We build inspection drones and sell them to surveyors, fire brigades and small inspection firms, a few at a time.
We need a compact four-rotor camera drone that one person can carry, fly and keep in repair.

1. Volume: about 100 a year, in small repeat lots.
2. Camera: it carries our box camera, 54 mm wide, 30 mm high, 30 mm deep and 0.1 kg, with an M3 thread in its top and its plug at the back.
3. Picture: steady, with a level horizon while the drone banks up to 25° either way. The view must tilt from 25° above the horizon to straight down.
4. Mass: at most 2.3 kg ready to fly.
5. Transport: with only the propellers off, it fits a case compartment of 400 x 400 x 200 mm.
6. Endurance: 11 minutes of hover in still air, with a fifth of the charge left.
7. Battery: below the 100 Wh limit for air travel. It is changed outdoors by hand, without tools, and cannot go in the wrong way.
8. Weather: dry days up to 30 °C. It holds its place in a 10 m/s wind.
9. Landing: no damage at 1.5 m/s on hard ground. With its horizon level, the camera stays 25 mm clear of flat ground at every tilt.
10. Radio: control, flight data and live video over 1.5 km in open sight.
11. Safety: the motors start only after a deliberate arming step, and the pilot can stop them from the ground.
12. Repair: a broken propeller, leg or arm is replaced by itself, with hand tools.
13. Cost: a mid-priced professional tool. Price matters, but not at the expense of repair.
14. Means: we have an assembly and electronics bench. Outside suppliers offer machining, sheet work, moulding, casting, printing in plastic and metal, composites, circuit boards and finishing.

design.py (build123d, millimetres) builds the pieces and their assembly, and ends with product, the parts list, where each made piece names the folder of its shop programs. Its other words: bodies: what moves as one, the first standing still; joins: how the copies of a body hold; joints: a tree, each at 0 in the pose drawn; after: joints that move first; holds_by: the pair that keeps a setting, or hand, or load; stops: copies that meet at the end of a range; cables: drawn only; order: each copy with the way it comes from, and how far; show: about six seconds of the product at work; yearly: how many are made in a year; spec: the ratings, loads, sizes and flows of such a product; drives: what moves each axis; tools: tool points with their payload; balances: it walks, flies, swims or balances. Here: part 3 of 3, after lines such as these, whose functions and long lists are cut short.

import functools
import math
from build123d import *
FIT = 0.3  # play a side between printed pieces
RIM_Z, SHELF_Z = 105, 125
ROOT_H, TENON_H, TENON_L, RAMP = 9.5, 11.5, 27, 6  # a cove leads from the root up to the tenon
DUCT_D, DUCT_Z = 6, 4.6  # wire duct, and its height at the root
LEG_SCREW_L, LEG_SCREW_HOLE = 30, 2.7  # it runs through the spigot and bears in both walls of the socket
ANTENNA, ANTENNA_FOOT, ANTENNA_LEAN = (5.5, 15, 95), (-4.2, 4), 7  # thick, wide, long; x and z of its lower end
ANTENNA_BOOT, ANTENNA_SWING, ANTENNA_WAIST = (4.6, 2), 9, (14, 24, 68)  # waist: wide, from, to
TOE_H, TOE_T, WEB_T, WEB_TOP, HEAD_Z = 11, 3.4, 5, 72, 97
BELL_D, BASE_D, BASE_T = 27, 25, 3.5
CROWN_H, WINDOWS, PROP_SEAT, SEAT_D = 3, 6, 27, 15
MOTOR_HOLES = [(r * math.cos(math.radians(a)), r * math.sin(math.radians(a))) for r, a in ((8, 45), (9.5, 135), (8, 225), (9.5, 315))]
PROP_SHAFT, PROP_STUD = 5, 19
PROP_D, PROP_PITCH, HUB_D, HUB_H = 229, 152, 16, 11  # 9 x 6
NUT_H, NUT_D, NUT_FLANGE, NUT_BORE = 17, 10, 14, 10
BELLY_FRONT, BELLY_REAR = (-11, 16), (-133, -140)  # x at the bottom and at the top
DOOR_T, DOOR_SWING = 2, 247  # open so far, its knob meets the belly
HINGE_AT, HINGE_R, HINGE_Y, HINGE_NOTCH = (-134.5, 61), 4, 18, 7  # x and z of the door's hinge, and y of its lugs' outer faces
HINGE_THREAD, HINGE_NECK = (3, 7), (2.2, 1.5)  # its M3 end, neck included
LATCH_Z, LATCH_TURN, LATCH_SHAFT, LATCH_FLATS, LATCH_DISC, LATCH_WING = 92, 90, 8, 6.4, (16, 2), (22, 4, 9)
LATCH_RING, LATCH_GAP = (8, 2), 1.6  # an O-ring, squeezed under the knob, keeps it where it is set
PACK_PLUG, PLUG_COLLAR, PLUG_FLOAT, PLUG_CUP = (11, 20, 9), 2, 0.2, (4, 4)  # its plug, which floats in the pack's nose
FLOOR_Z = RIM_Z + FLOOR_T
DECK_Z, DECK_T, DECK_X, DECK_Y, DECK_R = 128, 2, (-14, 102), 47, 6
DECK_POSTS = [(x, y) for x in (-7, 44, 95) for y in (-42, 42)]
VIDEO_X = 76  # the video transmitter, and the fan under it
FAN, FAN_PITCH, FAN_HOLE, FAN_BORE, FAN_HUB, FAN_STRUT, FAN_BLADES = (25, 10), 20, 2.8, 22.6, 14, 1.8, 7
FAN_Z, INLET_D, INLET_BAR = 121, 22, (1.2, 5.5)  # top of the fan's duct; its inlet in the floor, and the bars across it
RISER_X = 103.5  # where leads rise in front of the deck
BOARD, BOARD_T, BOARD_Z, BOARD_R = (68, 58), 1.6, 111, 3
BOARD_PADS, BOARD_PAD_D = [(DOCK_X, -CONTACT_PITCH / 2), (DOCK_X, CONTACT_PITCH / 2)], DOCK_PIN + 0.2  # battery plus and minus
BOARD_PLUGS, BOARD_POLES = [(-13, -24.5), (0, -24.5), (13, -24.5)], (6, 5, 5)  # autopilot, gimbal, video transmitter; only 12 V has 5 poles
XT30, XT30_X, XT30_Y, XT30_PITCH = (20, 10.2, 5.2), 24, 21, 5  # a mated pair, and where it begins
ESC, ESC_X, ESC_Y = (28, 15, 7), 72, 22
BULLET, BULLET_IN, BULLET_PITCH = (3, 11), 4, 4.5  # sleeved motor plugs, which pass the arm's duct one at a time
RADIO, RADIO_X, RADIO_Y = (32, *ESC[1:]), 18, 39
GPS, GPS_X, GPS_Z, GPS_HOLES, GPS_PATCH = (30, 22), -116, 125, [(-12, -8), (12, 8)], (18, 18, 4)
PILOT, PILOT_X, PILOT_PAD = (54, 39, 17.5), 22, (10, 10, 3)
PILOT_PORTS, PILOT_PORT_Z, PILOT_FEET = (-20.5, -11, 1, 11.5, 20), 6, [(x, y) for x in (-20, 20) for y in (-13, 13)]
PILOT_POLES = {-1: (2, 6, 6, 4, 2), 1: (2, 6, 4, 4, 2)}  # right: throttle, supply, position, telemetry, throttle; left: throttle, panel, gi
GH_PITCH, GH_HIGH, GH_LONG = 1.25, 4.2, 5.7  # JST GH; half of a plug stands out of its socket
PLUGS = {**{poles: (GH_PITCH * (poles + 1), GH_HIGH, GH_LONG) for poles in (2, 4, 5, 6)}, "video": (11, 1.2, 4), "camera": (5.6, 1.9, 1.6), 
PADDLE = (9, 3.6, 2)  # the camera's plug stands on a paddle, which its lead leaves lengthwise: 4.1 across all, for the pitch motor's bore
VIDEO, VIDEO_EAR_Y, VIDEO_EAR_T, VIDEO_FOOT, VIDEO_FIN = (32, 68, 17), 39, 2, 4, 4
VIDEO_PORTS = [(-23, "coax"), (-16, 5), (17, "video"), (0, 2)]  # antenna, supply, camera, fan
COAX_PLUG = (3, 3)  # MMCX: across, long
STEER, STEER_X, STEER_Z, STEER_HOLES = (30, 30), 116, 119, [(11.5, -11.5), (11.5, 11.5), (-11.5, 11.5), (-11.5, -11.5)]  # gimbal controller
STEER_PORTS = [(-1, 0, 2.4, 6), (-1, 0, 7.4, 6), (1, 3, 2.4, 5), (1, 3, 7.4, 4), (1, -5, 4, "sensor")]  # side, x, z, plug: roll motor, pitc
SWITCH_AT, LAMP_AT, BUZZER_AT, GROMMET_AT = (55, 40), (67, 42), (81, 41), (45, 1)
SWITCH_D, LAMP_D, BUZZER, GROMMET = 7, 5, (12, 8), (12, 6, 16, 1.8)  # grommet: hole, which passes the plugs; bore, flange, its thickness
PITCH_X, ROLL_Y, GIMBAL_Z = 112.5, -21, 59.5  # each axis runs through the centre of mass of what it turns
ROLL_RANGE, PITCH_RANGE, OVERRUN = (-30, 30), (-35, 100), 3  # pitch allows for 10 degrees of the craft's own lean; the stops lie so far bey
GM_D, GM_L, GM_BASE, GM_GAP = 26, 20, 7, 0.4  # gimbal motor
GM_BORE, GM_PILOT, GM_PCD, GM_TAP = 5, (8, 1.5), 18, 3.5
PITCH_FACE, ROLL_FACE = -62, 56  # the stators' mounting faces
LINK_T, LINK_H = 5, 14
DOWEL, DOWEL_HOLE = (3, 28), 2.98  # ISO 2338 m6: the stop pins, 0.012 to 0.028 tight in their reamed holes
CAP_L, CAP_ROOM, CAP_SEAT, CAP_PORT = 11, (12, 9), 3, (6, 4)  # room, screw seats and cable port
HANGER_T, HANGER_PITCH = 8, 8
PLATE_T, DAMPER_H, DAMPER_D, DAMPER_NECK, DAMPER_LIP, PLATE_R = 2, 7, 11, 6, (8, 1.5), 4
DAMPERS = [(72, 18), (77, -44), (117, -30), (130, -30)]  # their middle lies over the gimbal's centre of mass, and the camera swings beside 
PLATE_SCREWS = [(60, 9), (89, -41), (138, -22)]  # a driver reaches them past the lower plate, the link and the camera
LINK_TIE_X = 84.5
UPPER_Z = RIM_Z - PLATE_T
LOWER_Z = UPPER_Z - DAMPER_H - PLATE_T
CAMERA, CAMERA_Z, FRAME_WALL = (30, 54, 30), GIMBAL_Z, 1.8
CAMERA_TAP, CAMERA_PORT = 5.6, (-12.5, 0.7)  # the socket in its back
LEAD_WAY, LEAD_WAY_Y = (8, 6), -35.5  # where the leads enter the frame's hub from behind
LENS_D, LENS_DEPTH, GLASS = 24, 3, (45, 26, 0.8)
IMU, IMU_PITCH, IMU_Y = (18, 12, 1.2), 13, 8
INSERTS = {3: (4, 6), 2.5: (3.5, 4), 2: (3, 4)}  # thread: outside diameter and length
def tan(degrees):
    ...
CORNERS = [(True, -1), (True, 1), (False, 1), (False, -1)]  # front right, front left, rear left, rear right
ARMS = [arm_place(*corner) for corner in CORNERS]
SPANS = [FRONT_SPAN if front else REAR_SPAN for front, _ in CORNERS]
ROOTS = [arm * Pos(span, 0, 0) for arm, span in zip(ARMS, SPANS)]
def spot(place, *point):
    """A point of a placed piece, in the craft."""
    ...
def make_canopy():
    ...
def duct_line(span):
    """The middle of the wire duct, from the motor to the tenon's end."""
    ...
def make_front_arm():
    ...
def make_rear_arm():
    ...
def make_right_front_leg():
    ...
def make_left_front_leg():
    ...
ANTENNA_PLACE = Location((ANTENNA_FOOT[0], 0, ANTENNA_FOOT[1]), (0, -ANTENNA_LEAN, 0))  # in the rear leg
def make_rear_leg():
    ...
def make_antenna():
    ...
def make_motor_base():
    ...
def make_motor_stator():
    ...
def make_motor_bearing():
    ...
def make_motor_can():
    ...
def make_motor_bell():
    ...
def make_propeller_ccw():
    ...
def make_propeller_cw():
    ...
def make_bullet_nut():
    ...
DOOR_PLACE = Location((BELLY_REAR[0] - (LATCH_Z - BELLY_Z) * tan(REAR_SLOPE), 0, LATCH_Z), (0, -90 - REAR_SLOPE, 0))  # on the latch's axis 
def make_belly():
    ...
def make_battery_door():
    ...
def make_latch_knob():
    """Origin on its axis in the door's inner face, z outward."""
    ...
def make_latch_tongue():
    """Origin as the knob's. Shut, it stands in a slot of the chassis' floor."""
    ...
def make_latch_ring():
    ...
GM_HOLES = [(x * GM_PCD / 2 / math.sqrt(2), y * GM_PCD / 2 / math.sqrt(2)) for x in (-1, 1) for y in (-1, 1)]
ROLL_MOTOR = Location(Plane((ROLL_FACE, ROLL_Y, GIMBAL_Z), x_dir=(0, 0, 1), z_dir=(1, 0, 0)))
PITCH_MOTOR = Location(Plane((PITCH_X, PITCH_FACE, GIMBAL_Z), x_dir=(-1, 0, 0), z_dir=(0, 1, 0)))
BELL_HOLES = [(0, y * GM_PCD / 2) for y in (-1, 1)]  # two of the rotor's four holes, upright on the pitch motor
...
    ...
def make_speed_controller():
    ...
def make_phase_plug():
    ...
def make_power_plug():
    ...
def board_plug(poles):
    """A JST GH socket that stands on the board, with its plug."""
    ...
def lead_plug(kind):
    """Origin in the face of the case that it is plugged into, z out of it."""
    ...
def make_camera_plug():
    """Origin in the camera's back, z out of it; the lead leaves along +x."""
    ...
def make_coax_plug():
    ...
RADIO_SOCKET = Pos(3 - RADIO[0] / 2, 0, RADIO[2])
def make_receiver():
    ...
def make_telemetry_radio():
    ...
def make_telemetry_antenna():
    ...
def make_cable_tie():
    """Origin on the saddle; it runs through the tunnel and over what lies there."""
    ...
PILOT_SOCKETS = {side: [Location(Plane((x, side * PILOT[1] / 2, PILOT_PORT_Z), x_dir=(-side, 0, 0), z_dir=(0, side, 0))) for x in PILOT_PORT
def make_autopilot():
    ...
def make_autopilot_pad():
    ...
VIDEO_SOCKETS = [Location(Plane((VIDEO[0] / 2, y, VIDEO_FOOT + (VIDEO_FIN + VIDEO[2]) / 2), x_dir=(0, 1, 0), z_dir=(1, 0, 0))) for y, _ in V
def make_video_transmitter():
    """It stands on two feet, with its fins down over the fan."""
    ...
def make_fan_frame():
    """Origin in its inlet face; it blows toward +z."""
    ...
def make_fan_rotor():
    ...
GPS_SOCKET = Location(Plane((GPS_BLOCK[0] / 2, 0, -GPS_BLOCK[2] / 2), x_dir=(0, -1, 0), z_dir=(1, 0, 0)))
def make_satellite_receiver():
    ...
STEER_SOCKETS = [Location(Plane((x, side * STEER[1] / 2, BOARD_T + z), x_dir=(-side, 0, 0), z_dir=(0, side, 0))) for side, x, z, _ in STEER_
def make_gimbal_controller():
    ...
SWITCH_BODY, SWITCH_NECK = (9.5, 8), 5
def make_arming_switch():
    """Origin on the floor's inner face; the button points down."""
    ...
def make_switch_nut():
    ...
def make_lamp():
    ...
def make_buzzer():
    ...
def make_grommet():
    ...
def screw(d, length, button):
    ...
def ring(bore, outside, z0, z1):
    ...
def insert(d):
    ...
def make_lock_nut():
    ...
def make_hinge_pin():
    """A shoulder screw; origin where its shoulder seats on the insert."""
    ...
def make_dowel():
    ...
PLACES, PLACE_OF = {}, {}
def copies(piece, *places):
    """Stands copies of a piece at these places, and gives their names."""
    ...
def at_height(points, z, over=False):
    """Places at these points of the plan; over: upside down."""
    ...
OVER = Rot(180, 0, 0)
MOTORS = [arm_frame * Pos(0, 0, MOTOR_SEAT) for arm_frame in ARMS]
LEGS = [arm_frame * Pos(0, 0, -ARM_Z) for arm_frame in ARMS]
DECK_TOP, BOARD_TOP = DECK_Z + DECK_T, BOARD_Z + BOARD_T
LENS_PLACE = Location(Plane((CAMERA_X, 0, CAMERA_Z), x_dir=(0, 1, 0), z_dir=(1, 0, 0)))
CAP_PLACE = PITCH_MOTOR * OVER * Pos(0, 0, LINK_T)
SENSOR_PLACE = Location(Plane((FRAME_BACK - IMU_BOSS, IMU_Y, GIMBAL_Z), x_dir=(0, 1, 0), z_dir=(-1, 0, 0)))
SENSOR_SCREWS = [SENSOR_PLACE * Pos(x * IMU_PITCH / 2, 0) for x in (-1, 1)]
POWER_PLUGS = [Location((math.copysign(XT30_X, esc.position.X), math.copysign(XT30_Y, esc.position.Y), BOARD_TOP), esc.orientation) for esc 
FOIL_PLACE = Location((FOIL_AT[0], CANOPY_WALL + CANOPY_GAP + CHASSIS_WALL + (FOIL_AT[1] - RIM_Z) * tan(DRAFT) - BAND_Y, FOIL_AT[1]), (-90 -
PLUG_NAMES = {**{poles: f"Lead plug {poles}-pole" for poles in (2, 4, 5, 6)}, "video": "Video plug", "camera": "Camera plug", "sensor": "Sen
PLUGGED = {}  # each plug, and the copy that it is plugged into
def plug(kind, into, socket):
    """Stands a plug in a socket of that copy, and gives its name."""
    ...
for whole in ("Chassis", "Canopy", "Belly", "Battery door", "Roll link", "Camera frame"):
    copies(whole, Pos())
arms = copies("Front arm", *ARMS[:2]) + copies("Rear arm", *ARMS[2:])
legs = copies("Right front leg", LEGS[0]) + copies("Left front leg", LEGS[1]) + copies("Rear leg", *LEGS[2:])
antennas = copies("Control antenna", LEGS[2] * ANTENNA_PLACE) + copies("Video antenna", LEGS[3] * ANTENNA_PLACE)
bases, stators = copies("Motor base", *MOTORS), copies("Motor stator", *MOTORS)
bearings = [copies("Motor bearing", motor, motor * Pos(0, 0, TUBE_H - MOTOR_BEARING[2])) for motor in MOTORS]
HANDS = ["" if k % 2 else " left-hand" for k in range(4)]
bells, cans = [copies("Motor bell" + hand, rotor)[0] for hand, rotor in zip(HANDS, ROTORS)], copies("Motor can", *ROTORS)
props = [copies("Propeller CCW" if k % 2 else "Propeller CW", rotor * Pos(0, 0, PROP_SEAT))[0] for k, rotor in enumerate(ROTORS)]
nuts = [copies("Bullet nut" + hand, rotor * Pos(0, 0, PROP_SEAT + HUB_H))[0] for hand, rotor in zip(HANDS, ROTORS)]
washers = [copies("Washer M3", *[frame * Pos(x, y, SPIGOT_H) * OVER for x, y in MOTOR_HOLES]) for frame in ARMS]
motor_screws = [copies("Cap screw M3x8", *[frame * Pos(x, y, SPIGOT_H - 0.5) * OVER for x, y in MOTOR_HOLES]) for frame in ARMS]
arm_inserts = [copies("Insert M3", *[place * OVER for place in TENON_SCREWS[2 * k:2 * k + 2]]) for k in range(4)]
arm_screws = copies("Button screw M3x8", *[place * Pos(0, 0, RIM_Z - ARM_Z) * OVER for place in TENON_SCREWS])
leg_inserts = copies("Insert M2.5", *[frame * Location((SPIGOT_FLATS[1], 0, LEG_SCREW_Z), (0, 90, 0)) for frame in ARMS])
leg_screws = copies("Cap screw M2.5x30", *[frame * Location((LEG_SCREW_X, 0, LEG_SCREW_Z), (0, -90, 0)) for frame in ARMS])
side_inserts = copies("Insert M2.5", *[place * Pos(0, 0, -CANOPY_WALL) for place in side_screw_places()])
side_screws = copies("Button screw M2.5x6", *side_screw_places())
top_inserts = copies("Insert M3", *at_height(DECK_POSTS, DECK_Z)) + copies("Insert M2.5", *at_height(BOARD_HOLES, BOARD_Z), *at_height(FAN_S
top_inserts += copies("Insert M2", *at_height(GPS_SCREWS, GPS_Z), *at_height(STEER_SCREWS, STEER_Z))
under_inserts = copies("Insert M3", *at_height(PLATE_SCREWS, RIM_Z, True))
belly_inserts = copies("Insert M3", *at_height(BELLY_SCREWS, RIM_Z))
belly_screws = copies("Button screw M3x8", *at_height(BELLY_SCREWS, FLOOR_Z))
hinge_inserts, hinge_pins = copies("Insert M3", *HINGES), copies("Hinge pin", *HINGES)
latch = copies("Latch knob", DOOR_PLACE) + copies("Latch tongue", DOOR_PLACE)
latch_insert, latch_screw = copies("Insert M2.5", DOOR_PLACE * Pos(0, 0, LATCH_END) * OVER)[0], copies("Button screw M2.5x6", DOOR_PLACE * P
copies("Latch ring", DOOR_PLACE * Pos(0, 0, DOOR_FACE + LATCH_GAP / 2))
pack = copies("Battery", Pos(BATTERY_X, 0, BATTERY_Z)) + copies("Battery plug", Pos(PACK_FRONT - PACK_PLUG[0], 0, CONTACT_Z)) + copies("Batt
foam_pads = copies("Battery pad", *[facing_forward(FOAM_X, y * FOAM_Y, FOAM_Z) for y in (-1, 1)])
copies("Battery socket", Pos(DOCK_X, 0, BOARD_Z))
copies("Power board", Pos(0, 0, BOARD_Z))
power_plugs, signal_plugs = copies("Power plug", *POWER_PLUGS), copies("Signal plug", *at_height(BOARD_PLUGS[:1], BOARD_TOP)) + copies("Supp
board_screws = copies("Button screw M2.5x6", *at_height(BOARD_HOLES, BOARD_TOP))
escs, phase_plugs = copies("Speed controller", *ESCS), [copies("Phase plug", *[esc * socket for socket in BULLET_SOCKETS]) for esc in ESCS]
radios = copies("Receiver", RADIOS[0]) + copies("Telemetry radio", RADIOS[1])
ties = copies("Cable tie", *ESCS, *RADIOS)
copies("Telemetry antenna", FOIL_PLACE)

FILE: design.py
fan = copies("Fan frame", Pos(VIDEO_X, 0, FAN_Z)) + copies("Fan rotor", Pos(VIDEO_X, 0, FAN_Z))
fan_screws = copies("Cap screw M2.5x14", *at_height(FAN_SCREWS, FAN_Z + FAN[1]))
copies("Satellite receiver", Pos(GPS_X, 0, GPS_Z))
copies("Gimbal controller", Pos(STEER_X, 0, STEER_Z))
module_screws = copies("Cap screw M2x6", *at_height(GPS_SCREWS, GPS_Z + BOARD_T), *at_height(STEER_SCREWS, STEER_Z + BOARD_T))
copies("Arming switch", Pos(*SWITCH_AT, FLOOR_Z))
copies("Switch nut", Pos(*SWITCH_AT, RIM_Z))
copies("Lamp", Pos(*LAMP_AT, FLOOR_Z + 1) * OVER)
copies("Buzzer", Pos(*BUZZER_AT, FLOOR_Z))
copies("Grommet", Pos(*GROMMET_AT, FLOOR_Z))
copies("Deck", Pos(0, 0, DECK_Z))
deck_screws = copies("Button screw M3x8", *at_height(DECK_POSTS, DECK_TOP))
pads = copies("Autopilot pad", *[Pos(PILOT_X + x, y, DECK_TOP) for x, y in PILOT_FEET])
copies("Autopilot", Pos(PILOT_X, 0, DECK_TOP + PILOT_PAD[2]))
copies("Video transmitter", Pos(VIDEO_X, 0, DECK_TOP))
pilot_plugs = {side: [plug(poles, "Autopilot-1", socket) for poles, socket in zip(PILOT_POLES[side], PILOT_SOCKETS[side])] for side in PILOT_POLES}
video_plugs = [plug(kind, "Video transmitter-1", socket) for (_, kind), socket in zip(VIDEO_PORTS, VIDEO_SOCKETS)]
steer_plugs = [plug(kind, "Gimbal controller-1", socket) for (*_, kind), socket in zip(STEER_PORTS, STEER_SOCKETS)]
radio_plugs, gps_plug = [plug("coax", name, RADIO_SOCKET) for name in radios], plug(6, "Satellite receiver-1", GPS_SOCKET)
video_screws = copies("Button screw M3x10", *at_height(VIDEO_SCREWS, DECK_TOP + VIDEO_EAR_T))
video_nuts = copies("Lock nut M3", *at_height(VIDEO_SCREWS, DECK_Z, True))
copies("Upper damper plate", Pos(0, 0, UPPER_Z))
copies("Lower damper plate", Pos(0, 0, LOWER_Z))
plate_screws = copies("Button screw M3x6", *at_height(PLATE_SCREWS, UPPER_Z, True))
dampers = copies("Damper", *at_height(DAMPERS, UPPER_Z - DAMPER_H / 2))
pins = copies("Safety pin", *at_height(DAMPERS[::3], RIM_Z + DAMPER_LIP[1]))
locks = copies("Pin lock", *at_height(DAMPERS[::3], RIM_Z + DAMPER_LIP[1] - PIN_GRIP))
copies("Link tie", Pos(LINK_TIE_X, PITCH_FACE - LINK_T, GIMBAL_Z))
copies("Lead tie", Pos(*GROMMET_AT, FLOOR_Z + GROMMET[3]))
copies("Gimbal hanger", ROLL_MOTOR)
hanger_screws = copies("Button screw M2.5x6", *at_height(HANGER_SCREWS, LOWER_Z + PLATE_T))
roll_stator, pitch_stator = copies("Gimbal motor stator", ROLL_MOTOR, PITCH_MOTOR)
roll_rotor, pitch_rotor = copies("Gimbal motor rotor", ROLL_MOTOR, PITCH_MOTOR)
roll_screws = copies("Cap screw M2x8", *[ROLL_MOTOR * Pos(x, y, CAP_SEAT - HANGER_T) * OVER for x, y in GM_HOLES])
link_screws = copies("Cap screw M2x6", *[ROLL_MOTOR * Rot(0, 0, 90 * k) * Pos(GM_PCD / 2, 0, GM_L + LINK_T - LINK_SEAT) for k in range(4)])
copies("Cable bush", CAP_PLACE * OVER)
copies("Pitch cap", CAP_PLACE)
copies("Port bush", CAP_PLACE * Location((0, 0, CAP_PORT[1]), (0, 90, 0)))
cap_screws = copies("Cap screw M2x16", *[CAP_PLACE * Pos(x, y, CAP_L - CAP_SEAT) for x, y in GM_HOLES])
frame_screws = copies("Cap screw M2x8", *[PITCH_MOTOR * Pos(x, y, BAR_SEAT - PITCH_FACE) for x, y in BELL_HOLES])
copies("Gimbal sensor", SENSOR_PLACE)
sensor_inserts, sensor_screws = copies("Insert M2", *SENSOR_SCREWS), copies("Cap screw M2x6", *[place * Pos(0, 0, IMU[2]) for place in SENSOR_SCREWS])
camera_unit = copies("Camera", Pos(CAMERA_X, 0, CAMERA_Z)) + copies("Camera lens", LENS_PLACE * Pos(0, 0, -LENS_DEPTH)) + copies("Camera glass", LENS_PLACE)
camera_screw = copies("Button screw M3x10", Pos(*TOP_SCREW))
pitch_pin, roll_pins = copies("Dowel", SIDE_PLANE.location * Pos(*PITCH_STOP))[0], copies("Dowel", *[CROSS_PLANE.location * Pos(*stop) for stop in ROLL_STOPS])
roll_plug, pitch_plug = plug(6, roll_stator, GM_SOCKET), plug(6, pitch_stator, GM_SOCKET)
camera_plug, sensor_plug = plug("camera", "Camera-1", CAMERA_SOCKET), plug("sensor", "Gimbal sensor-1", SENSOR_SOCKET)


def placed(piece, shape):
    return [place * shape for place in PLACES[piece]]


# ------------------------------------------------------------------ harness
# Every lead is made up with its plugs beforehand. Signal leads are round bundles of 0.6 mm cores. The motors' plugs pass the arm's duct
# one at a time. The camera's paddle, then the sensor's plug beside its lead, go end first through port bush, cap, cable bush and hollow shaft,
# before the cap is screwed on; the wide video plug stays outside. All the gimbal's plugs pass the floor before the slit grommet goes in.
LEAD_D = {2: 1.2, 4: 1.5, 5: 1.7, 6: 1.8, "camera": 2, "sensor": 1.2, "coax": 1.4}  # by plug; a 12 V lead has four 0.7 mm cores, the sensor's four of 0.4
BEND = 3.3  # bend radius in diameters
LOW, MIDDLE, HIGH = DECK_Z - 6, DECK_Z - 3.7, DECK_Z - 1.4  # the heights at which leads run under the deck
SHARE = 1.1  # each of the gimbal's four leads lies so far from the grommet's middle, along and across


def lead(d, finish, *corners):
    """A cable along straight runs with round bends. A corner is a point on the airframe, or (body, point)."""
    bodies = [c[0] if isinstance(c, tuple) and isinstance(c[0], str) else "airframe" for c in corners]
    points = [Vector(c[1]) if isinstance(c, tuple) and isinstance(c[0], str) else Vector(c) for c in corners]
    ways = [(b - a).normalized() for a, b in zip(points, points[1:])]
    through = [(bodies[0], points[0], ways[0])]
    for body, point, before, after in zip(bodies[1:], points[1:], ways, ways[1:]):
        half = before.get_angle(after) / 2
        reach = max(BEND * d * tan(half), 1)
        if half > 20:
            bulge = (after - before).normalized() * (reach / tan(half)) * (1 / math.cos(math.radians(half)) - 1)
            through += [(body, point - before * reach, before), (body, point + bulge, (before + after).normalized()), (body, point + after * reach, after)]
        else:
            through += [(body, point - before * reach, before), (body, point + after * reach, after)]
    through.append((bodies[-1], points[-1], ways[-1]))
    return {"d": d, "finish": finish, "through": [[body, [round(v, 2) for v in point], [round(v, 3) for v in way]] for body, point, way in through]}


def in_duct(k, across, rise, first=0):
    """Corners of one wire in the duct of arm k, from the motor to just beyond the tenon."""
    line = duct_line(SPANS[k])
    return [spot(ARMS[k], x, across, z + rise) for x, _, z in line[first:-1]] + [spot(ROOTS[k], TENON_L + 9, across, DUCT_Z + rise)]


def tail(name, out=0):
    """Where the lead leaves a plug, or so far on from there."""
    kind = next(kind for kind, piece in PLUG_NAMES.items() if name.startswith(piece))
    return spot(PLACE_OF[name], 0, 0, (COAX_PLUG[1] if kind == "coax" else PLUGS[kind][2]) / 2 + out)


def to_port(side, port, lane, z, pole=0):
    """Corners from under the deck, up through its slot, into a plug of the autopilot."""
    end = tail(pilot_plugs[side][port]) + (pole * GH_PITCH, 0, 0)
    return [(end.X, side * lane, z), (end.X, side * lane, end.Z), end]


def to_video(port, z):
    """Corners from beside the fan, up in front of the deck, into a plug of the video transmitter."""
    end = tail(video_plugs[port])
    return [(VIDEO_X - FAN[0] + 4, end.Y, z), (RISER_X, end.Y, z), (RISER_X, end.Y, end.Z), end]


def to_steer(port, lane, z):
    """Corners from beside the fan into a plug of the gimbal controller."""
    end = tail(steer_plugs[port])
    y = math.copysign(lane, end.Y)
    return [(VIDEO_X - FAN[0] + 4, y, z), (RISER_X - 1, y, z), (end.X, y, end.Z), end]


def through_grommet(along, across, *heights):
    """Corners of one of the gimbal's leads, under and over the floor."""
    return [(GROMMET_AT[0] + along * SHARE, GROMMET_AT[1] + across * SHARE, z) for z in heights]


def to_antenna(k, side):
    """Corners from the middle of the tail, along the duct and under rear arm k, to its antenna."""
    top = spot(LEGS[k] * ANTENNA_PLACE, 0, 0, ANTENNA[2] + ANTENNA_BOOT[1])
    return [(-50, side * 7, 120), (-98, side * 12, 111), *in_duct(k, 0, -1.9, 2)[::-1], spot(ARMS[k], 51, 0, 7.9), spot(ARMS[k], 34.6, 0, -1.4), spot(ARMS[k], 10, side * 9.5, -1.4),
            spot(ARMS[k], -16.5, side * 11, -1.4), spot(ARMS[k], -16.5, 0, -1.4), top]


def power_leads():
    cables = []
    for (_, y), colour in zip(BOARD_PADS, ("red", "black")):  # 12 AWG from the pack's protection board to its plug
        cup = spot(PLACE_OF["Battery plug-1"], PLUG_CUP[0], y, -PACK_PLUG[2] / 2 - PLUG_CUP[1])
        cables.append(lead(4, f"{colour} silicone", cup - (0, 0, 2), cup))
    for k in range(4):
        for pole, colour in ((-1, "red"), (1, "black")):  # 16 AWG to the speed controller
            cables.append(lead(2.8, f"{colour} silicone", spot(POWER_PLUGS[k], XT30[0], pole * XT30_PITCH / 2, XT30[2] / 2), spot(ESCS[k], -ESC[0] / 2, pole * XT30_PITCH / 2, ESC[2] - 2)))
        for phase, rise, name in zip((-1, 0, 1), (-0.1, 1.7, -0.1), phase_plugs[k]):  # 18 AWG to the motor
            cables.append(lead(2.1, "black silicone", spot(MOTORS[k], BELL_D / 2 - 4, phase * 1.5, 1.3 + max(rise, 0)), *in_duct(k, phase * 1.5, rise, 1),
                               *[spot(PLACE_OF[name], 0, 0, BULLET[1] + out) for out in (5, 0)]))
    pilot, gimbal, video = ([(x, y, BOARD_TOP + GH_LONG), (x, y, MIDDLE)] for x, y in BOARD_PLUGS)
    cables.append(lead(LEAD_D[6], "red pvc", *pilot, (0, -29.5, MIDDLE), *to_port(-1, 1, 29.5, MIDDLE)))  # 5 V and the measurements
    cables.append(lead(LEAD_D[5], "yellow pvc", *gimbal, (30, 15, MIDDLE), *to_steer(2, 24.5, MIDDLE)))  # 12 V
    cables.append(lead(LEAD_D[5], "yellow pvc", *video, (28, VIDEO_PORTS[1][0], MIDDLE), *to_video(1, MIDDLE)[1:]))  # 12 V
    for pole, colour in ((-0.5, "red"), (0.5, "black")):  # 5 V from the transmitter to its fan
        end = tail(video_plugs[3]) + (0, pole * GH_PITCH, 0)
        cables.append(lead(0.9, f"{colour} pvc", (VIDEO_X + FAN[0] / 2, end.Y, DECK_TOP + 0.6), (RISER_X - 3, end.Y, DECK_TOP + 0.6), (RISER_X - 3, end.Y, end.Z), end))
    return cables


def signal_leads():
    cables = []
    for esc, (front, side) in zip(ESCS, CORNERS):  # throttle
        out = spot(esc, -10, 0, ESC[2])
        cables.append(lead(LEAD_D[2], "white pvc", out, (out.X, out.Y, LOW), (out.X * 0.8, side * 27, LOW), *to_port(side, 4 if front else 0, 27, LOW)))
    for pole, lane in ((-1, 31.6), (1, 33.2)):  # three cores each, in one 6-pole plug: 5 V and the position, return and the compass
        aside = Vector(0, -pole * GH_PITCH, 0)
        cables.append(lead(1.3, "black pvc", tail(gps_plug) + aside, tail(gps_plug, 15) + aside, (-30, -lane, HIGH - 1), *to_port(-1, 2, lane, HIGH - 1, pole)))
    for place, side in zip(RADIOS, (1, -1)):
        out = spot(place, RADIO[0] / 2 - 1.2, 0, RADIO[2])
        cables.append(lead(LEAD_D[4], "black pvc", out, (out.X, out.Y, LOW), *to_port(side, 3, 27.6, LOW)))
    for (x, y), z, lane, pole in ((SWITCH_AT, SWITCH_BODY[1], 33.7, 2), (LAMP_AT, 5, 32.5, 0), (BUZZER_AT, BUZZER[1], 31.3, -2)):  # a pair each, into one plug
        cables.append(lead(LEAD_D[2], "black pvc", (x, y, FLOOR_Z + z), (x, y, HIGH - 1), (x - 5 * (pole > 0), lane, HIGH - 1), *to_port(1, 1, lane, HIGH - 1, pole)))
    cables.append(lead(LEAD_D[4], "white pvc", *to_steer(3, 29.5, HIGH - 1)[:0:-1], *to_port(1, 2, 29.5, HIGH - 1)))  # angles from the autopilot
    return cables


def antenna_leads():
    control, telemetry = ([tail(name), tail(name, 5)] for name in radio_plugs)
    return [lead(LEAD_D["coax"], "black pvc", *corners) for corners in (
        [*to_video(0, MIDDLE)[::-1], (35, -10, LOW - 1.5), *to_antenna(3, -1)],
        [*control, (-7, 33, MIDDLE), (-30, 12, MIDDLE), *to_antenna(2, 1)],
        [*telemetry, (-7, -36, MIDDLE), (-20, -36, LOW), spot(FOIL_PLACE, 0, 0, 12), spot(FOIL_PLACE, 0, 0, 2)])]


def gimbal_leads():
    cables, port_y, back_x = [], PITCH_FACE - LINK_T - CAP_PORT[1], LINK_X - 3.5
    paddle = [spot(PLACE_OF[camera_plug], PADDLE[0] / 2 + along, 0, PADDLE[2] / 2 + out) for along, out in ((0, 0), (2.3, 0), (8.3, 4.2))]  # out of the frame's window
    for kind, first, dz, along, height, rest in (
            ("camera", paddle, CAMERA_PORT[1], 1, 84, [*through_grommet(1, 1, 80, LOW + 1), *to_video(2, LOW + 1)]),
            ("sensor", [tail(sensor_plug)], -1, -1, 81, [*through_grommet(-1, 1, 78, HIGH), *to_steer(4, 21, HIGH)])):
        z = GIMBAL_Z + dz
        on_camera = [*first, (first[-1].X, LEAD_WAY_Y, first[-1].Z), (PITCH_X, LEAD_WAY_Y, z)]
        on_link = [(PITCH_X, port_y, z), (back_x, port_y, z), (back_x, -46, z)]
        cables.append(lead(LEAD_D[kind], "black pvc", *[("camera", p) for p in on_camera], *[("roll link", p) for p in on_link], (GROMMET_AT[0] + (along - 1) * SHARE, -40, height), *rest))
    out = tail(pitch_plug)
    on_link = [out, tail(pitch_plug, 7), (LINK_X + 12, out.Y, 72), (back_x + 2, -48, 73)]
    cables.append(lead(LEAD_D[6], "black pvc", *[("roll link", p) for p in on_link], (GROMMET_AT[0] - SHARE, -36, 88), *through_grommet(-1, -1, 87, HIGH), (GROMMET_AT[0] + 5, -28.5, HIGH), *to_steer(1, 28.5, HIGH)[1:]))
    out = tail(roll_plug)
    cables.append(lead(LEAD_D[6], "black pvc", out, (out.X, out.Y, 81), (out.X, -7, 84), *through_grommet(1, -1, 92, HIGH), *to_steer(0, 26, HIGH)))
    return cables


# ------------------------------------------------------------------ order of assembly
def put(names, way=None, travel=15, path=None):
    """One step; with no way given, along the first copy's own z."""
    names = [names] if isinstance(names, str) else names
    if path:
        return {"put": names, "path": [[round(v, 3) for v in move] for move in path]}
    return {"put": names, "from": [round(v, 4) for v in (Plane(PLACE_OF[names[0]]).z_dir if way is None else way)], "travel": travel}


def group(name, first, *steps):
    return {"group": name, "steps": [{"put": [first] if isinstance(first, str) else first}, *steps]}


def assembly_order():
    above, below, ahead, behind, left, right = (0, 0, 1), (0, 0, -1), (1, 0, 0), (-1, 0, 0), (0, 1, 0), (0, -1, 0)
    order = [{"put": ["Chassis-1"]}, put(top_inserts), put(under_inserts), put(side_inserts[:2]), put(side_inserts[2:])]
    for k in range(4):
        motor = [bases[k], stators[k], *bearings[k], bells[k], cans[k]]
        order += [group(f"arm {k + 1}", arms[k], put(arm_inserts[k]), put(motor, above, 20), put(washers[k]), put(motor_screws[k], travel=20)), put(f"@arm {k + 1}", -Plane(ARMS[k]).x_dir, 35)]
    order += [
        # The board's sockets come now, their plugs with the leads
        put(arm_screws), group("power board", "Power board-1", put(power_plugs + signal_plugs), put("Battery socket-1", below)), put("@power board", above, 25), put(board_screws, travel=20),
        put(escs + radios, above, 25), {"put": ties, "in_place": "tied"}, put("Telemetry antenna-1", path=[[0, 4, 0], [0, 0, 20]]),
        *[put(phase_plugs[k] + phase_plugs[k + 1], path=[[way * (BULLET_IN + 0.5), 0, 0], [0, 0, 20]]) for k, way in ((0, 1), (2, -1))],
        put(["Satellite receiver-1", "Gimbal controller-1", "Arming switch-1", "Lamp-1", "Buzzer-1"], above, 25), put("Switch nut-1", below), put(module_screws, travel=20),
        put(fan, above, 20), put(fan_screws, travel=20), put(radio_plugs), put(gps_plug, path=[[13, 0, 0], [0, 0, 15]]),
        group("camera stage", "Camera frame-1", put(sensor_inserts), put([pitch_stator, pitch_rotor], right), put(frame_screws, travel=70), put(camera_unit, left, 65), put(camera_screw), put(camera_plug),
              group("sensor", "Gimbal sensor-1", put(sensor_plug)), put("@sensor", behind), put(sensor_screws)),
        group("gimbal", "Lower damper plate-1", put("Gimbal hanger-1", below), put(hanger_screws), put([roll_stator, roll_rotor], ahead), put(roll_screws), put(roll_plug, travel=5),
              group("link", "Roll link-1", put(roll_pins), put(pitch_pin)), put("@link", ahead, 35), put(link_screws),
              put("@camera stage", path=[[0, 3, 0], [60, 0, 0]]), put("Cable bush-1", right), group("cap", "Pitch cap-1", put("Port bush-1")), put("@cap", right), put(cap_screws, travel=20),
              put(pitch_plug, travel=5), {"put": ["Link tie-1"], "in_place": "tied"}, put(dampers), put("Upper damper plate-1"), put(pins, travel=22), put(locks, below, 6)),
        put("@gimbal", below, 20), put(plate_screws), put("Grommet-1"), put(steer_plugs[:2], travel=5), put(steer_plugs[2:], travel=5),
        put("Lead tie-1"),  # it is tied round the leads where it lies
        group("belly", "Belly-1", put(belly_inserts), *[put(name) for name in hinge_inserts]), put("@belly", below, 25), put(belly_screws, travel=25),
        group("deck", "Deck-1", put(pads), put("Autopilot-1"), put("Video transmitter-1"), put(video_screws, travel=25), put(video_nuts)), put("@deck", above, 20), put(deck_screws),
        *[put(plugs, travel=5) for plugs in (*pilot_plugs.values(), video_plugs)],
        put("Canopy-1", above, 60), put(side_screws[:2]), put(side_screws[2:])]
    for k in range(4):
        order += [group(f"leg {k + 1}", legs[k], put(leg_inserts[k])), put(f"@leg {k + 1}", below), put(leg_screws[k], travel=LEG_SCREW_L + 5)]
    for name in antennas:
        own = Plane(PLACE_OF[name])
        swing = {"at": list(own.origin - own.x_dir * ANTENNA[0] / 2), "axis": list(-own.y_dir), "angle": ANTENNA_SWING}
        order.append({**put(name, path=[own.z_dir * (TOE_H - ANTENNA_FOOT[1] + 1) - own.x_dir * 1.2, own.x_dir * -20]), "turn": swing})
    door = Plane(DOOR_PLACE)
    order += [
        put(pack, behind, 145),
        group("door", "Battery door-1", put(foam_pads), group("knob", latch[0], put(latch_insert), put("Latch ring-1", -door.z_dir)), put("@knob", door.z_dir), put(latch[1], -door.z_dir), put(latch_screw)),
        {**put("@door", path=[[0, 0, -3.4], [-35, 0, 0]]), "turn": {"at": [BELLY_REAR[1] - DOOR_T, 0, RIM_Z - FIT], "axis": [0, 1, 0], "angle": 7}},  # its tongue is hooked in first
        *[put(name, travel=20) for name in hinge_pins],
        put(props, above, 25), put(nuts, above, 15)]
    return order


if __name__ == "__main__":
    assembly = Compound(children=[
        *placed("Chassis", make_chassis()),  # Chassis
        *placed("Canopy", make_canopy()),  # Canopy
        *placed("Belly", make_belly()),  # Belly
        *placed("Battery door", make_battery_door()),  # Battery door
        *placed("Latch knob", make_latch_knob()),  # Latch knob
        *placed("Latch tongue", make_latch_tongue()),  # Latch tongue
        *placed("Latch ring", make_latch_ring()),  # Latch ring
        *placed("Battery pad", make_battery_pad()),  # Battery pad
        *placed("Deck", make_deck()),  # Deck
        *placed("Front arm", make_front_arm()),  # Front arm
        *placed("Rear arm", make_rear_arm()),  # Rear arm
        *placed("Right front leg", make_right_front_leg()),  # Right front leg
        *placed("Left front leg", make_left_front_leg()),  # Left front leg
        *placed("Rear leg", make_rear_leg()),  # Rear leg
        *placed("Control antenna", make_antenna()),  # Control antenna
        *placed("Video antenna", make_antenna()),  # Video antenna
        *placed("Telemetry antenna", make_telemetry_antenna()),  # Telemetry antenna
        *placed("Motor base", make_motor_base()),  # Motor base
        *placed("Motor stator", make_motor_stator()),  # Motor stator
        *placed("Motor bearing", make_motor_bearing()),  # Motor bearing
        *placed("Motor bell", make_motor_bell()),  # Motor bell
        *placed("Motor bell left-hand", make_motor_bell()),  # Motor bell left-hand
        *placed("Motor can", make_motor_can()),  # Motor can
        *placed("Propeller CW", make_propeller_cw()),  # Propeller CW
        *placed("Propeller CCW", make_propeller_ccw()),  # Propeller CCW
        *placed("Bullet nut", make_bullet_nut()),  # Bullet nut
        *placed("Bullet nut left-hand", make_bullet_nut()),  # Bullet nut left-hand
        *placed("Battery", make_battery()),  # Battery
        *placed("Battery plug", make_battery_plug()),  # Battery plug
        *placed("Battery strap", make_battery_strap()),  # Battery strap
        *placed("Battery socket", make_battery_socket()),  # Battery socket
        *placed("Power board", make_power_board()),  # Power board
        *placed("Power plug", make_power_plug()),  # Power plug
        *placed("Signal plug", board_plug(BOARD_POLES[0])),  # Signal plug
        *placed("Supply plug", board_plug(BOARD_POLES[1])),  # Supply plug
        *placed("Speed controller", make_speed_controller()),  # Speed controller
        *placed("Phase plug", make_phase_plug()),  # Phase plug
        *placed("Receiver", make_receiver()),  # Receiver
        *placed("Telemetry radio", make_telemetry_radio()),  # Telemetry radio
        *placed("Cable tie", make_cable_tie()),  # Cable tie
        *placed("Satellite receiver", make_satellite_receiver()),  # Satellite receiver
        *placed("Autopilot", make_autopilot()),  # Autopilot
        *placed("Autopilot pad", make_autopilot_pad()),  # Autopilot pad
        *placed("Video transmitter", make_video_transmitter()),  # Video transmitter
        *placed("Fan frame", make_fan_frame()),  # Fan frame
        *placed("Fan rotor", make_fan_rotor()),  # Fan rotor
        *placed("Lead plug 2-pole", lead_plug(2)),  # Lead plug 2-pole
        *placed("Lead plug 4-pole", lead_plug(4)),  # Lead plug 4-pole
        *placed("Lead plug 5-pole", lead_plug(5)),  # Lead plug 5-pole
        *placed("Lead plug 6-pole", lead_plug(6)),  # Lead plug 6-pole
        *placed("Video plug", lead_plug("video")),  # Video plug
        *placed("Camera plug", make_camera_plug()),  # Camera plug
        *placed("Sensor plug", lead_plug("sensor")),  # Sensor plug
        *placed("Coax plug", make_coax_plug()),  # Coax plug
        *placed("Arming switch", make_arming_switch()),  # Arming switch
        *placed("Switch nut", make_switch_nut()),  # Switch nut
        *placed("Lamp", make_lamp()),  # Lamp
        *placed("Buzzer", make_buzzer()),  # Buzzer
        *placed("Grommet", make_grommet()),  # Grommet
        *placed("Gimbal controller", make_gimbal_controller()),  # Gimbal controller
        *placed("Upper damper plate", make_upper_plate()),  # Upper damper plate
        *placed("Lower damper plate", make_lower_plate()),  # Lower damper plate
        *placed("Damper", make_damper()),  # Damper
        *placed("Safety pin", make_safety_pin()),  # Safety pin
        *placed("Pin lock", make_pin_lock()),  # Pin lock
        *placed("Link tie", make_link_tie()),  # Link tie
        *placed("Lead tie", make_lead_tie()),  # Lead tie
        *placed("Gimbal hanger", make_gimbal_hanger()),  # Gimbal hanger
        *placed("Gimbal motor stator", make_gimbal_stator()),  # Gimbal motor stator
        *placed("Gimbal motor rotor", make_gimbal_rotor()),  # Gimbal motor rotor
        *placed("Roll link", make_roll_link()),  # Roll link
        *placed("Cable bush", make_cable_bush()),  # Cable bush
        *placed("Pitch cap", make_pitch_cap()),  # Pitch cap
        *placed("Port bush", make_port_bush()),  # Port bush

        *placed("Camera frame", make_camera_frame()),  # Camera frame
        *placed("Camera", make_camera()),  # Camera
        *placed("Camera lens", make_camera_lens()),  # Camera lens
        *placed("Camera glass", make_camera_glass()),  # Camera glass
        *placed("Gimbal sensor", make_gimbal_sensor()),  # Gimbal sensor
        *placed("Insert M3", insert(3)),  # Insert M3
        *placed("Insert M2.5", insert(2.5)),  # Insert M2.5
        *placed("Insert M2", insert(2)),  # Insert M2
        *placed("Washer M3", ring(3.2, 7, 0, 0.5)),  # Washer M3
        *placed("Lock nut M3", make_lock_nut()),  # Lock nut M3
        *placed("Hinge pin", make_hinge_pin()),  # Hinge pin
        *placed("Dowel", make_dowel()),  # Dowel
        *placed("Cap screw M3x8", screw(3, 8, False)),  # Cap screw M3x8
        *placed("Cap screw M2.5x14", screw(2.5, 14, False)),  # Cap screw M2.5x14
        *placed("Cap screw M2.5x30", screw(2.5, LEG_SCREW_L, False)),  # Cap screw M2.5x30
        *placed("Cap screw M2x6", screw(2, 6, False)),  # Cap screw M2x6
        *placed("Cap screw M2x8", screw(2, 8, False)),  # Cap screw M2x8
        *placed("Cap screw M2x16", screw(2, 16, False)),  # Cap screw M2x16
        *placed("Button screw M3x6", screw(3, 6, True)),  # Button screw M3x6
        *placed("Button screw M3x8", screw(3, 8, True)),  # Button screw M3x8
        *placed("Button screw M3x10", screw(3, 10, True)),  # Button screw M3x10
        *placed("Button screw M2.5x6", screw(2.5, 6, True)),  # Button screw M2.5x6
    ])


def printed(folder):
    return {"folder": folder, "material": "PA12", "finish": "#2b2a29 plastic"}


def unit(name, material, finish, grams, *threads, **more):
    return {"bought": name, "material": material, "finish": finish, "grams": grams, **({"threads": list(threads)} if threads else {}), **more}


def thread(male, d, pitch, start, end):
    return {"male": male, "d": d, "pitch": pitch, "from": list(start), "to": list(end)}


MOTOR = "brushless outrunner motor 2214, 1000 KV, 16.8 V 22 A, N42SH magnets, shaft M5, dynamically balanced, sold in pairs of right- and left-hand thread"
GIMBAL_MOTOR = "brushless gimbal motor 26 x 20, 12 V 0.6 A, hollow shaft, 12-bit magnetic encoder"
BOX_CAMERA = "box camera 4K, 5 V 3 W, MIPI output, 54 x 30 x 30"
PACK = "lithium polymer battery pack 4S 14.8 V 6.2 Ah 25C in a hard case, with protection board, thermistor, built-in blade plug and pull loop"  # made to order by a pack maker
COOLING_FAN = "axial fan 25 x 25 x 10, 5 V 0.12 A, 4 m3/h"
ROTOR_NAMES = ["front right rotor", "front left rotor", "rear left rotor", "rear right rotor"]
SPIN = [1 if k % 2 else -1 for k in range(4)]  # anticlockwise from above is 1

product = {
    "name": "Compact printed quadcopter with nose gimbal",
    "yearly": 100,
    "pieces": {
        "Chassis": printed("chassis"),
        "Canopy": {**printed("canopy"), "finish": "#141213 gloss paint"},
        "Belly": printed("belly"),
        "Battery door": printed("battery_door"),
        "Latch knob": printed("latch_knob"),
        "Latch tongue": printed("latch_tongue"),
        "Latch ring": {"bought": "ORING {}x{}".format(*LATCH_RING)},
        "Battery pad": {"folder": "battery_pad", "material": "foam", "finish": "dark grey foam"},
        "Deck": {"folder": "deck", "material": "phenolic laminate", "finish": "black plastic"},
        "Front arm": printed("front_arm"),
        "Rear arm": printed("rear_arm"),
        "Right front leg": printed("right_front_leg"),
        "Left front leg": printed("left_front_leg"),
        "Rear leg": printed("rear_leg"),
        "Power board": {"folder": "power_board", "material": "FR4", "finish": "green plastic"},
        "Upper damper plate": {"folder": "upper_damper_plate", "material": "phenolic laminate", "finish": "black plastic"},
        "Lower damper plate": {"folder": "lower_damper_plate", "material": "aluminium 6061-T6", "finish": "black anodised"},  # it carries the hanger's moment out to the dampers
        "Gimbal hanger": {"folder": "gimbal_hanger", "material": "aluminium 6061-T6", "finish": "black anodised"},
        "Roll link": {"folder": "roll_link", "material": "aluminium 6061-T6", "finish": "#a01828 anodised"},
        "Pitch cap": {"folder": "pitch_cap", "material": "aluminium 6061-T6", "finish": "#a01828 anodised"},
        "Camera frame": {**printed("camera_frame"), "finish": "#171515 plastic"},
        "Motor base": unit(MOTOR, "aluminium 7075", "polished aluminium", 6, *[thread(False, 3, 0.5, (x, y, 0), (x, y, BASE_T)) for x, y in MOTOR_HOLES]),
        "Motor stator": unit(MOTOR, "copper on silicon steel", "copper", 27),
        "Motor bearing": unit(MOTOR, "bearing steel", "steel", 1),
        **{"Motor bell" + hand: unit(MOTOR, "aluminium 7075 on a steel shaft", "polished aluminium", 10, thread(True, PROP_SHAFT, 0.8, (0, 0, PROP_SEAT + HUB_H - 2), (0, 0, PROP_SEAT + PROP_STUD))) for hand in HANDS[:2]},
        "Motor can": unit(MOTOR, "steel and neodymium", "#1c1a1a paint", 17),
        # The arms' sideways and twisting modes, 70 to 115 Hz, reach into the rotors' speeds: each rotor is balanced to 0.5 g mm with its propeller, and the autopilot notches the rotors' speed out
        "Propeller CW": unit("propeller 9 x 6, clockwise, balanced", "PA6-GF30", "#38373b plastic", 12),
        "Propeller CCW": unit("propeller 9 x 6, anticlockwise, balanced", "PA6-GF30", "#38373b plastic", 12),
        **{"Bullet nut" + hand: unit(f"propeller bullet nut M5{hand}, with locking patch", "aluminium", "black anodised", 2.5, thread(False, PROP_SHAFT, 0.8, (0, 0, 0), (0, 0, NUT_BORE - 1))) for hand in HANDS[:2]},  # tightened to 0.5 N m
        "Control antenna": unit("flat sleeve dipole antenna 2.4 GHz with coaxial lead", "ABS", "#4a4950 plastic", 7),
        "Video antenna": unit("flat collinear dipole antenna 5.8 GHz with coaxial lead", "ABS", "#4a4950 plastic", 7),
        "Telemetry antenna": unit("self-adhesive foil antenna 868 MHz, 65 x 10, with coaxial lead", "polyimide", "black plastic", 1),
        "Battery": unit(PACK, "lithium polymer", "#27354a plastic", 585),
        "Battery plug": unit(PACK, "PA6", "black plastic", 4),
        "Battery strap": unit(PACK, "polyester webbing", "black cloth", 1),
        "Battery socket": unit("blade battery connector for boards, right-angle, 2 poles at 11 mm, 100 A", "PA6", "black plastic", 9),  # the pack's nose enters one way up only
        "Power plug": unit("XT30 board socket with its plug, 30 A", "PA6", "yellow plastic", 2.5),
        "Signal plug": unit("JST GH board socket with its plug, 6 poles", "PA6", "white plastic", 0.4),
        "Supply plug": unit("JST GH board socket with its plug, 5 poles", "PA6", "white plastic", 0.35),
        "Speed controller": unit("brushless speed controller 16.8 V 30 A with adjustable current limit, sleeved, 2 mm bullet sockets", "FR4", "#20409a plastic", 9),
        "Phase plug": unit("2 mm bullet plug 25 A, sleeved", "brass", "black plastic", 0.3),
        "Receiver": unit("control receiver 2.4 GHz 5 V 0.3 W, MMCX socket", "FR4", "black plastic", 5),
        "Telemetry radio": unit("telemetry radio 868 MHz 5 V 0.5 W", "FR4", "dark grey plastic", 7),
        **{name: unit("cable tie 2.5 x 100, nylon, 80 N", "pa66", "black plastic", grams, flexible=True) for name, grams in (("Cable tie", 0.3), ("Link tie", 0.2))},
        "Lead tie": unit("nylon tie 2.5 wide, drawn tight and cut short", "pa66", "black plastic", 0.1),
        "Satellite receiver": unit("satellite receiver and compass module 5 V 0.2 W, patch antenna", "FR4", "#c9b79c plastic", 11),
        "Autopilot": unit("autopilot 5 V 2.5 W with inertial sensors and barometer, cased", "aluminium", "dark grey anodised", 42),
        "Autopilot pad": unit("self-adhesive damping pad 10 x 10 x 3", "foam", "grey foam", 0.1),
        "Video transmitter": unit("digital video transmitter 5.8 GHz 12 V 5 W, finned case, with a MIPI camera port that gives 5 V 1 A, and a 5 V fan outlet", "aluminium", "black anodised", 75),
        "Fan frame": unit(COOLING_FAN, "PBT", "black plastic", 4.6),
        "Fan rotor": unit(COOLING_FAN, "PBT", "black plastic", 3.2),
        **{PLUG_NAMES[poles]: unit(f"JST GH plug, {poles} poles", "PA6", "white plastic", poles / 40) for poles in (2, 4, 5, 6)},
        "Video plug": unit("micro-coaxial plug, 20 poles at 0.4 mm", "LCP", "steel", 0.1),
        "Camera plug": unit("locking board-to-board plug, 2 x 10 poles at 0.4 mm, on the potted paddle of a micro-coaxial lead", "LCP", "black plastic", 0.15),
        "Sensor plug": unit("JST XSR plug, 4 poles at 0.6 mm", "PA6", "white plastic", 0.02),
        "Coax plug": unit("MMCX coaxial plug", "brass", "brass", 0.15),
        "Arming switch": unit("panel push button 7 mm, 5 V, arming switch", "brass", "nickel", 3, thread(True, SWITCH_D, 0.75, (0, 0, 0), (0, 0, -SWITCH_NECK))),
        "Switch nut": unit("panel nut M7 x 0.75", "brass", "nickel", 0.8, thread(False, SWITCH_D, 0.75, (0, 0, 0), (0, 0, -2))),
        "Lamp": {"bought": "LED 5", "finish": "green plastic"},
        "Buzzer": unit("buzzer 12 mm, 5 V", "PBT", "black plastic", 2),
        "Grommet": unit("slit rubber grommet for a 12 mm hole, 12 x 6, 2 mm panel", "rubber", "black rubber", 0.9, flexible=True),
        "Cable bush": unit("nylon cable bush 8 x 5 x 3.5, flanged", "pa66", "black plastic", 0.1),
        "Port bush": unit("nylon cable bush 6 x 5 x 8", "pa66", "black plastic", 0.05),
        "Gimbal controller": unit("two-axis brushless gimbal controller 12 V 1.5 A with frame sensor", "FR4", "#20409a plastic", 7),
        "Damper": unit("silicone gimbal damper ball 11 x 7, for 200 g", "silicone", "black rubber", 0.7),
        "Safety pin": unit("gimbal anti-drop pin 2.4 x 18", "pa66", "black plastic", 0.13),
        "Pin lock": unit("push-on star lock for the anti-drop pin", "pa66", "black plastic", 0.04, flexible=True),
        "Gimbal motor stator": unit(GIMBAL_MOTOR, "aluminium, steel and copper", "black anodised", 20, *[thread(False, 2, 0.4, (x, y, 0), (x, y, GM_TAP)) for x, y in GM_HOLES]),
        "Gimbal motor rotor": unit(GIMBAL_MOTOR, "aluminium, steel and neodymium", "black anodised", 15, *[thread(False, 2, 0.4, (x, y, GM_L), (x, y, GM_L - GM_TAP)) for a, b in BELL_HOLES for x, y in ((a, b), (b, a))]),
        "Camera": unit(BOX_CAMERA, "aluminium", "#2c2f31 plastic", 92, thread(False, 3, 0.5, (TOP_SCREW[0] - CAMERA_X, TOP_SCREW[1], CAMERA[2] / 2), (TOP_SCREW[0] - CAMERA_X, TOP_SCREW[1], CAMERA[2] / 2 - CAMERA_TAP))),
        "Camera lens": unit(BOX_CAMERA, "glass", "#3d463f plastic", 2),
        "Camera glass": unit(BOX_CAMERA, "glass", "clear", 2),
        "Gimbal sensor": unit("inertial sensor board 3.3 V for a gimbal", "FR4", "black plastic", 1),
        "Hinge pin": unit("shoulder screw 4 x 10, M3, 12.9", "alloy steel 12.9", "blackened steel", 2.1, thread(True, HINGE_THREAD[0], 0.5, (0, 0, -HINGE_NECK[1]), (0, 0, -HINGE_THREAD[1]))),  # tightened to 0.3 N m
        "Dowel": {"bought": "ISO2338 {}x{}".format(*DOWEL)},
        **{f"Insert M{d}": {"bought": f"INSERT M{d}x{length}"} for d, (_, length) in INSERTS.items()},
        "Washer M3": {"bought": "ISO7089 M3"},
        "Lock nut M3": {"bought": "ISO10511 M3"},
        # Screws into inserts and motors go in with medium threadlocker
        **{name: {"bought": "ISO4762 " + name.split()[-1]} for name in PLACES if name.startswith("Cap screw")},
        **{name: {"bought": "ISO7380 " + name.split()[-1], "finish": "blackened steel"} for name in PLACES if name.startswith("Button screw")},
    },
    "bodies": {
        "airframe": ["Chassis-1"],
        **{name: [bells[k], cans[k], props[k], nuts[k]] for k, name in enumerate(ROTOR_NAMES)},
        "roll link": ["Roll link-1", *roll_pins, pitch_pin, roll_rotor, pitch_stator, pitch_plug, "Cable bush-1", "Pitch cap-1", "Port bush-1", "Link tie-1", *link_screws, *cap_screws],
        "camera": ["Camera frame-1", pitch_rotor, *frame_screws, *camera_unit, *camera_screw, camera_plug, "Gimbal sensor-1", sensor_plug, *sensor_inserts, *sensor_screws],
        "door": ["Battery door-1", *foam_pads, "Latch ring-1"],
        "latch": [*latch, latch_insert, latch_screw],
    },
    "joins": [
        # The inserts are knurled and set with heat
        *[[name, "Chassis-1", "press"] for name in top_inserts + under_inserts + side_inserts],
        *[[name, arms[k], "press"] for k in range(4) for name in arm_inserts[k]],
        *[[name, leg, "press"] for name, leg in zip(leg_inserts, legs)],
        *[[name, "Belly-1", "press"] for name in belly_inserts + hinge_inserts],
        *[[name, "Roll link-1", "press"] for name in (*roll_pins, pitch_pin)], [latch_insert, latch[0], "press"],
        *[[name, "Camera frame-1", "press"] for name in sensor_inserts],
        *[[name, leg, "snap"] for name, leg in zip(antennas, legs[2:])],
        *[[name, "Power board-1", "solder"] for name in power_plugs + signal_plugs],  # each socket is soldered, and its plug pulls out of it
        ["Battery socket-1", "Power board-1", "solder"],
        # Plugs hold by their contacts' springs, a latch or a snap ring
        *[[name, esc, "press"] for names, esc in zip(phase_plugs, escs) for name in names],
        *[[name, into, "press"] for name, into in PLUGGED.items()],
        *[[lock, pin, "snap"] for lock, pin in zip(locks, pins)], ["Link tie-1", "Roll link-1", "tie"],
        *[[tie, held, "tie"] for tie, module in zip(ties, escs + radios) for held in (module, "Chassis-1")],
        *[[pad, other, "glue"] for pad in pads for other in ("Deck-1", "Autopilot-1")],  # by their own adhesive faces
        *[[damper, plate, "snap"] for damper in dampers for plate in ("Upper damper plate-1", "Lower damper plate-1")],
        *[[pad, "Battery door-1", "glue"] for pad in foam_pads], ["Telemetry antenna-1", "Chassis-1", "glue"],
        ["Lamp-1", "Chassis-1", "glue"], ["Buzzer-1", "Chassis-1", "glue"], ["Grommet-1", "Chassis-1", "snap"],
        ["Cable bush-1", "Roll link-1", "glue"], ["Port bush-1", "Pitch cap-1", "glue"],
    ],
    "joints": [
        *[{"name": name, "type": "hinge", "on": "airframe", "moves": name, "at": list(motor.position), "axis": [0, 0, 1]} for name, motor in zip(ROTOR_NAMES, MOTORS)],
        {"name": "gimbal roll", "type": "hinge", "on": "airframe", "moves": "roll link", "at": [ROLL_FACE + GM_L / 2, ROLL_Y, GIMBAL_Z], "axis": [1, 0, 0], "range": list(ROLL_RANGE)},
        {"name": "gimbal pitch", "type": "hinge", "on": "roll link", "moves": "camera", "at": [PITCH_X, PITCH_FACE + GM_L / 2, GIMBAL_Z], "axis": [0, 1, 0], "range": list(PITCH_RANGE)},
        {"name": "latch", "type": "hinge", "on": "door", "moves": "latch", "at": list(DOOR_PLACE.position), "axis": list(Plane(DOOR_PLACE).z_dir), "range": [0, LATCH_TURN], "holds_by": ["Latch ring-1", latch[0]]},
        {"name": "battery door", "type": "hinge", "on": "airframe", "moves": "door", "at": [HINGE_AT[0], 0, HINGE_AT[1]], "axis": [0, -1, 0], "range": [0, DOOR_SWING],
         "after": {"latch": LATCH_TURN}, "holds_by": [latch[1], "Chassis-1"]},
    ],
    "stops": [
        *[{"joint": "gimbal roll", "at": end + way * OVERRUN, "between": [pin, "Gimbal hanger-1"]} for end, way, pin in zip(ROLL_RANGE, (-1, 1), roll_pins)],
        *[{"joint": "gimbal pitch", "at": end + way * OVERRUN, "between": ["Camera frame-1", pitch_pin]} for end, way in zip(PITCH_RANGE, (-1, 1))],
        *[{"joint": "latch", "at": at, "between": [latch[1], "Battery door-1"]} for at in (0, LATCH_TURN)],
        {"joint": "battery door", "at": 0, "between": ["Battery door-1", "Belly-1"]},
    ],
    "drives": [  # rotors: 0.00955 N m an ampere, 13 A steady and 22 A peak, less idle current; 11,000 rpm
        *[{"joint": name, "by": [stators[k], cans[k]], "rated": 0.12, "peak": 0.2, "speed": 66000, "brake": False} for k, name in enumerate(ROTOR_NAMES)],
        {"joint": "gimbal roll", "by": [roll_stator, roll_rotor], "rated": 0.03, "peak": 0.05, "speed": 180, "brake": False},
        {"joint": "gimbal pitch", "by": [pitch_stator, pitch_rotor], "rated": 0.03, "peak": 0.05, "speed": 180, "brake": False},
    ],
    "tools": [{"on": "Camera frame-1", "at": [CAMERA_X - CAMERA[0] / 2, 0, CAMERA_Z], "payload_kg": 0.1}],
    "balances": True,
    # Rails
    #   14.8 V (16.8 V full), 27 A in hover and 90 A at the peak: battery, blade plug, its socket on the power board, shunts
    #     four XT30 outlets, 22 A each: 16 AWG pair, speed controller 30 A, three bullet plugs, three 18 AWG wires in the arm, motor
    #     each speed controller's current limit is set to 22 A, and the autopilot scales the throttle to 14.8 V, so a full pack gives no more than 11,000 rpm
    #   12 V, 3 A, fused step-down on the power board, 2.25 A drawn; 5-pole plugs, which fit no other socket
    #     video transmitter, 0.75 A with what it feeds: 5 V 0.6 A to the camera in the micro-coaxial lead, 5 V 0.12 A to the fan
    #     gimbal controller, 1.5 A: a 6-core lead to each gimbal motor (three phases, and its encoder's three), 4 cores to the camera's inertial sensor
    #   5 V, 2 A, fused step-down on the power board: a 6-core lead to the autopilot, with the pack's voltage and current
    #     autopilot: 2 cores to each speed controller; 6 to the satellite receiver and its compass; 4 each to receiver, telemetry radio and gimbal controller; 2 each to arming switch, lamp and buzzer
    # Stop: the arming switch and the radio's motor cut take the throttle from all four speed controllers; a quarter turn opens the door, and pulling the battery's loop isolates all
    # Video: camera, micro-coaxial lead, video transmitter, coaxial lead, right leg's antenna. The control receiver has the left leg's antenna, the telemetry radio the foil
    # Cooling: the fan draws about 3 m3/h through the floor, blows it into the transmitter's fins and out of the tail; 15 W warm that air by 15 K, and the transmitter stays under 65 C on a 30 C day
    "cables": power_leads() + signal_leads() + antenna_leads() + gimbal_leads(),
    "order": assembly_order(),
    "show": [
        {"move": {name: 360 * way for name, way in zip(ROTOR_NAMES, SPIN)}, "seconds": 1},
        {"move": {**{name: 1440 * way for name, way in zip(ROTOR_NAMES, SPIN)}, "gimbal pitch": 90}, "seconds": 1.5, "steady": True},
        {"move": {**{name: 2160 * way for name, way in zip(ROTOR_NAMES, SPIN)}, "gimbal pitch": 30, "gimbal roll": 25}, "seconds": 1, "steady": True},
        {"move": {**{name: 3240 * way for name, way in zip(ROTOR_NAMES, SPIN)}, "gimbal pitch": -15, "gimbal roll": -25}, "seconds": 1.5, "steady": True},
        {"move": {**{name: 3960 * way for name, way in zip(ROTOR_NAMES, SPIN)}, "gimbal pitch": 0, "gimbal roll": 0}, "seconds": 1, "steady": True},
    ],
    "spec": {
        "grams": 2000,
        "size": [None, None, 175],
        "volts": 14.8,
        "watts": 400,  # in hover: 5 N a rotor at 7,400 rpm and 0.09 N m takes 10.4 A at 9.2 V, four times, and the electronics take 15 W
        "run_hours": 0.18,  # 11 minutes, on 80 % of the pack's 91.8 Wh
        "loads": [{"on": base, "newtons": 11, "way": [0, 0, 1], "at": list(motor.position)} for base, motor in zip(bases, MOTORS)],  # full thrust
    },
}
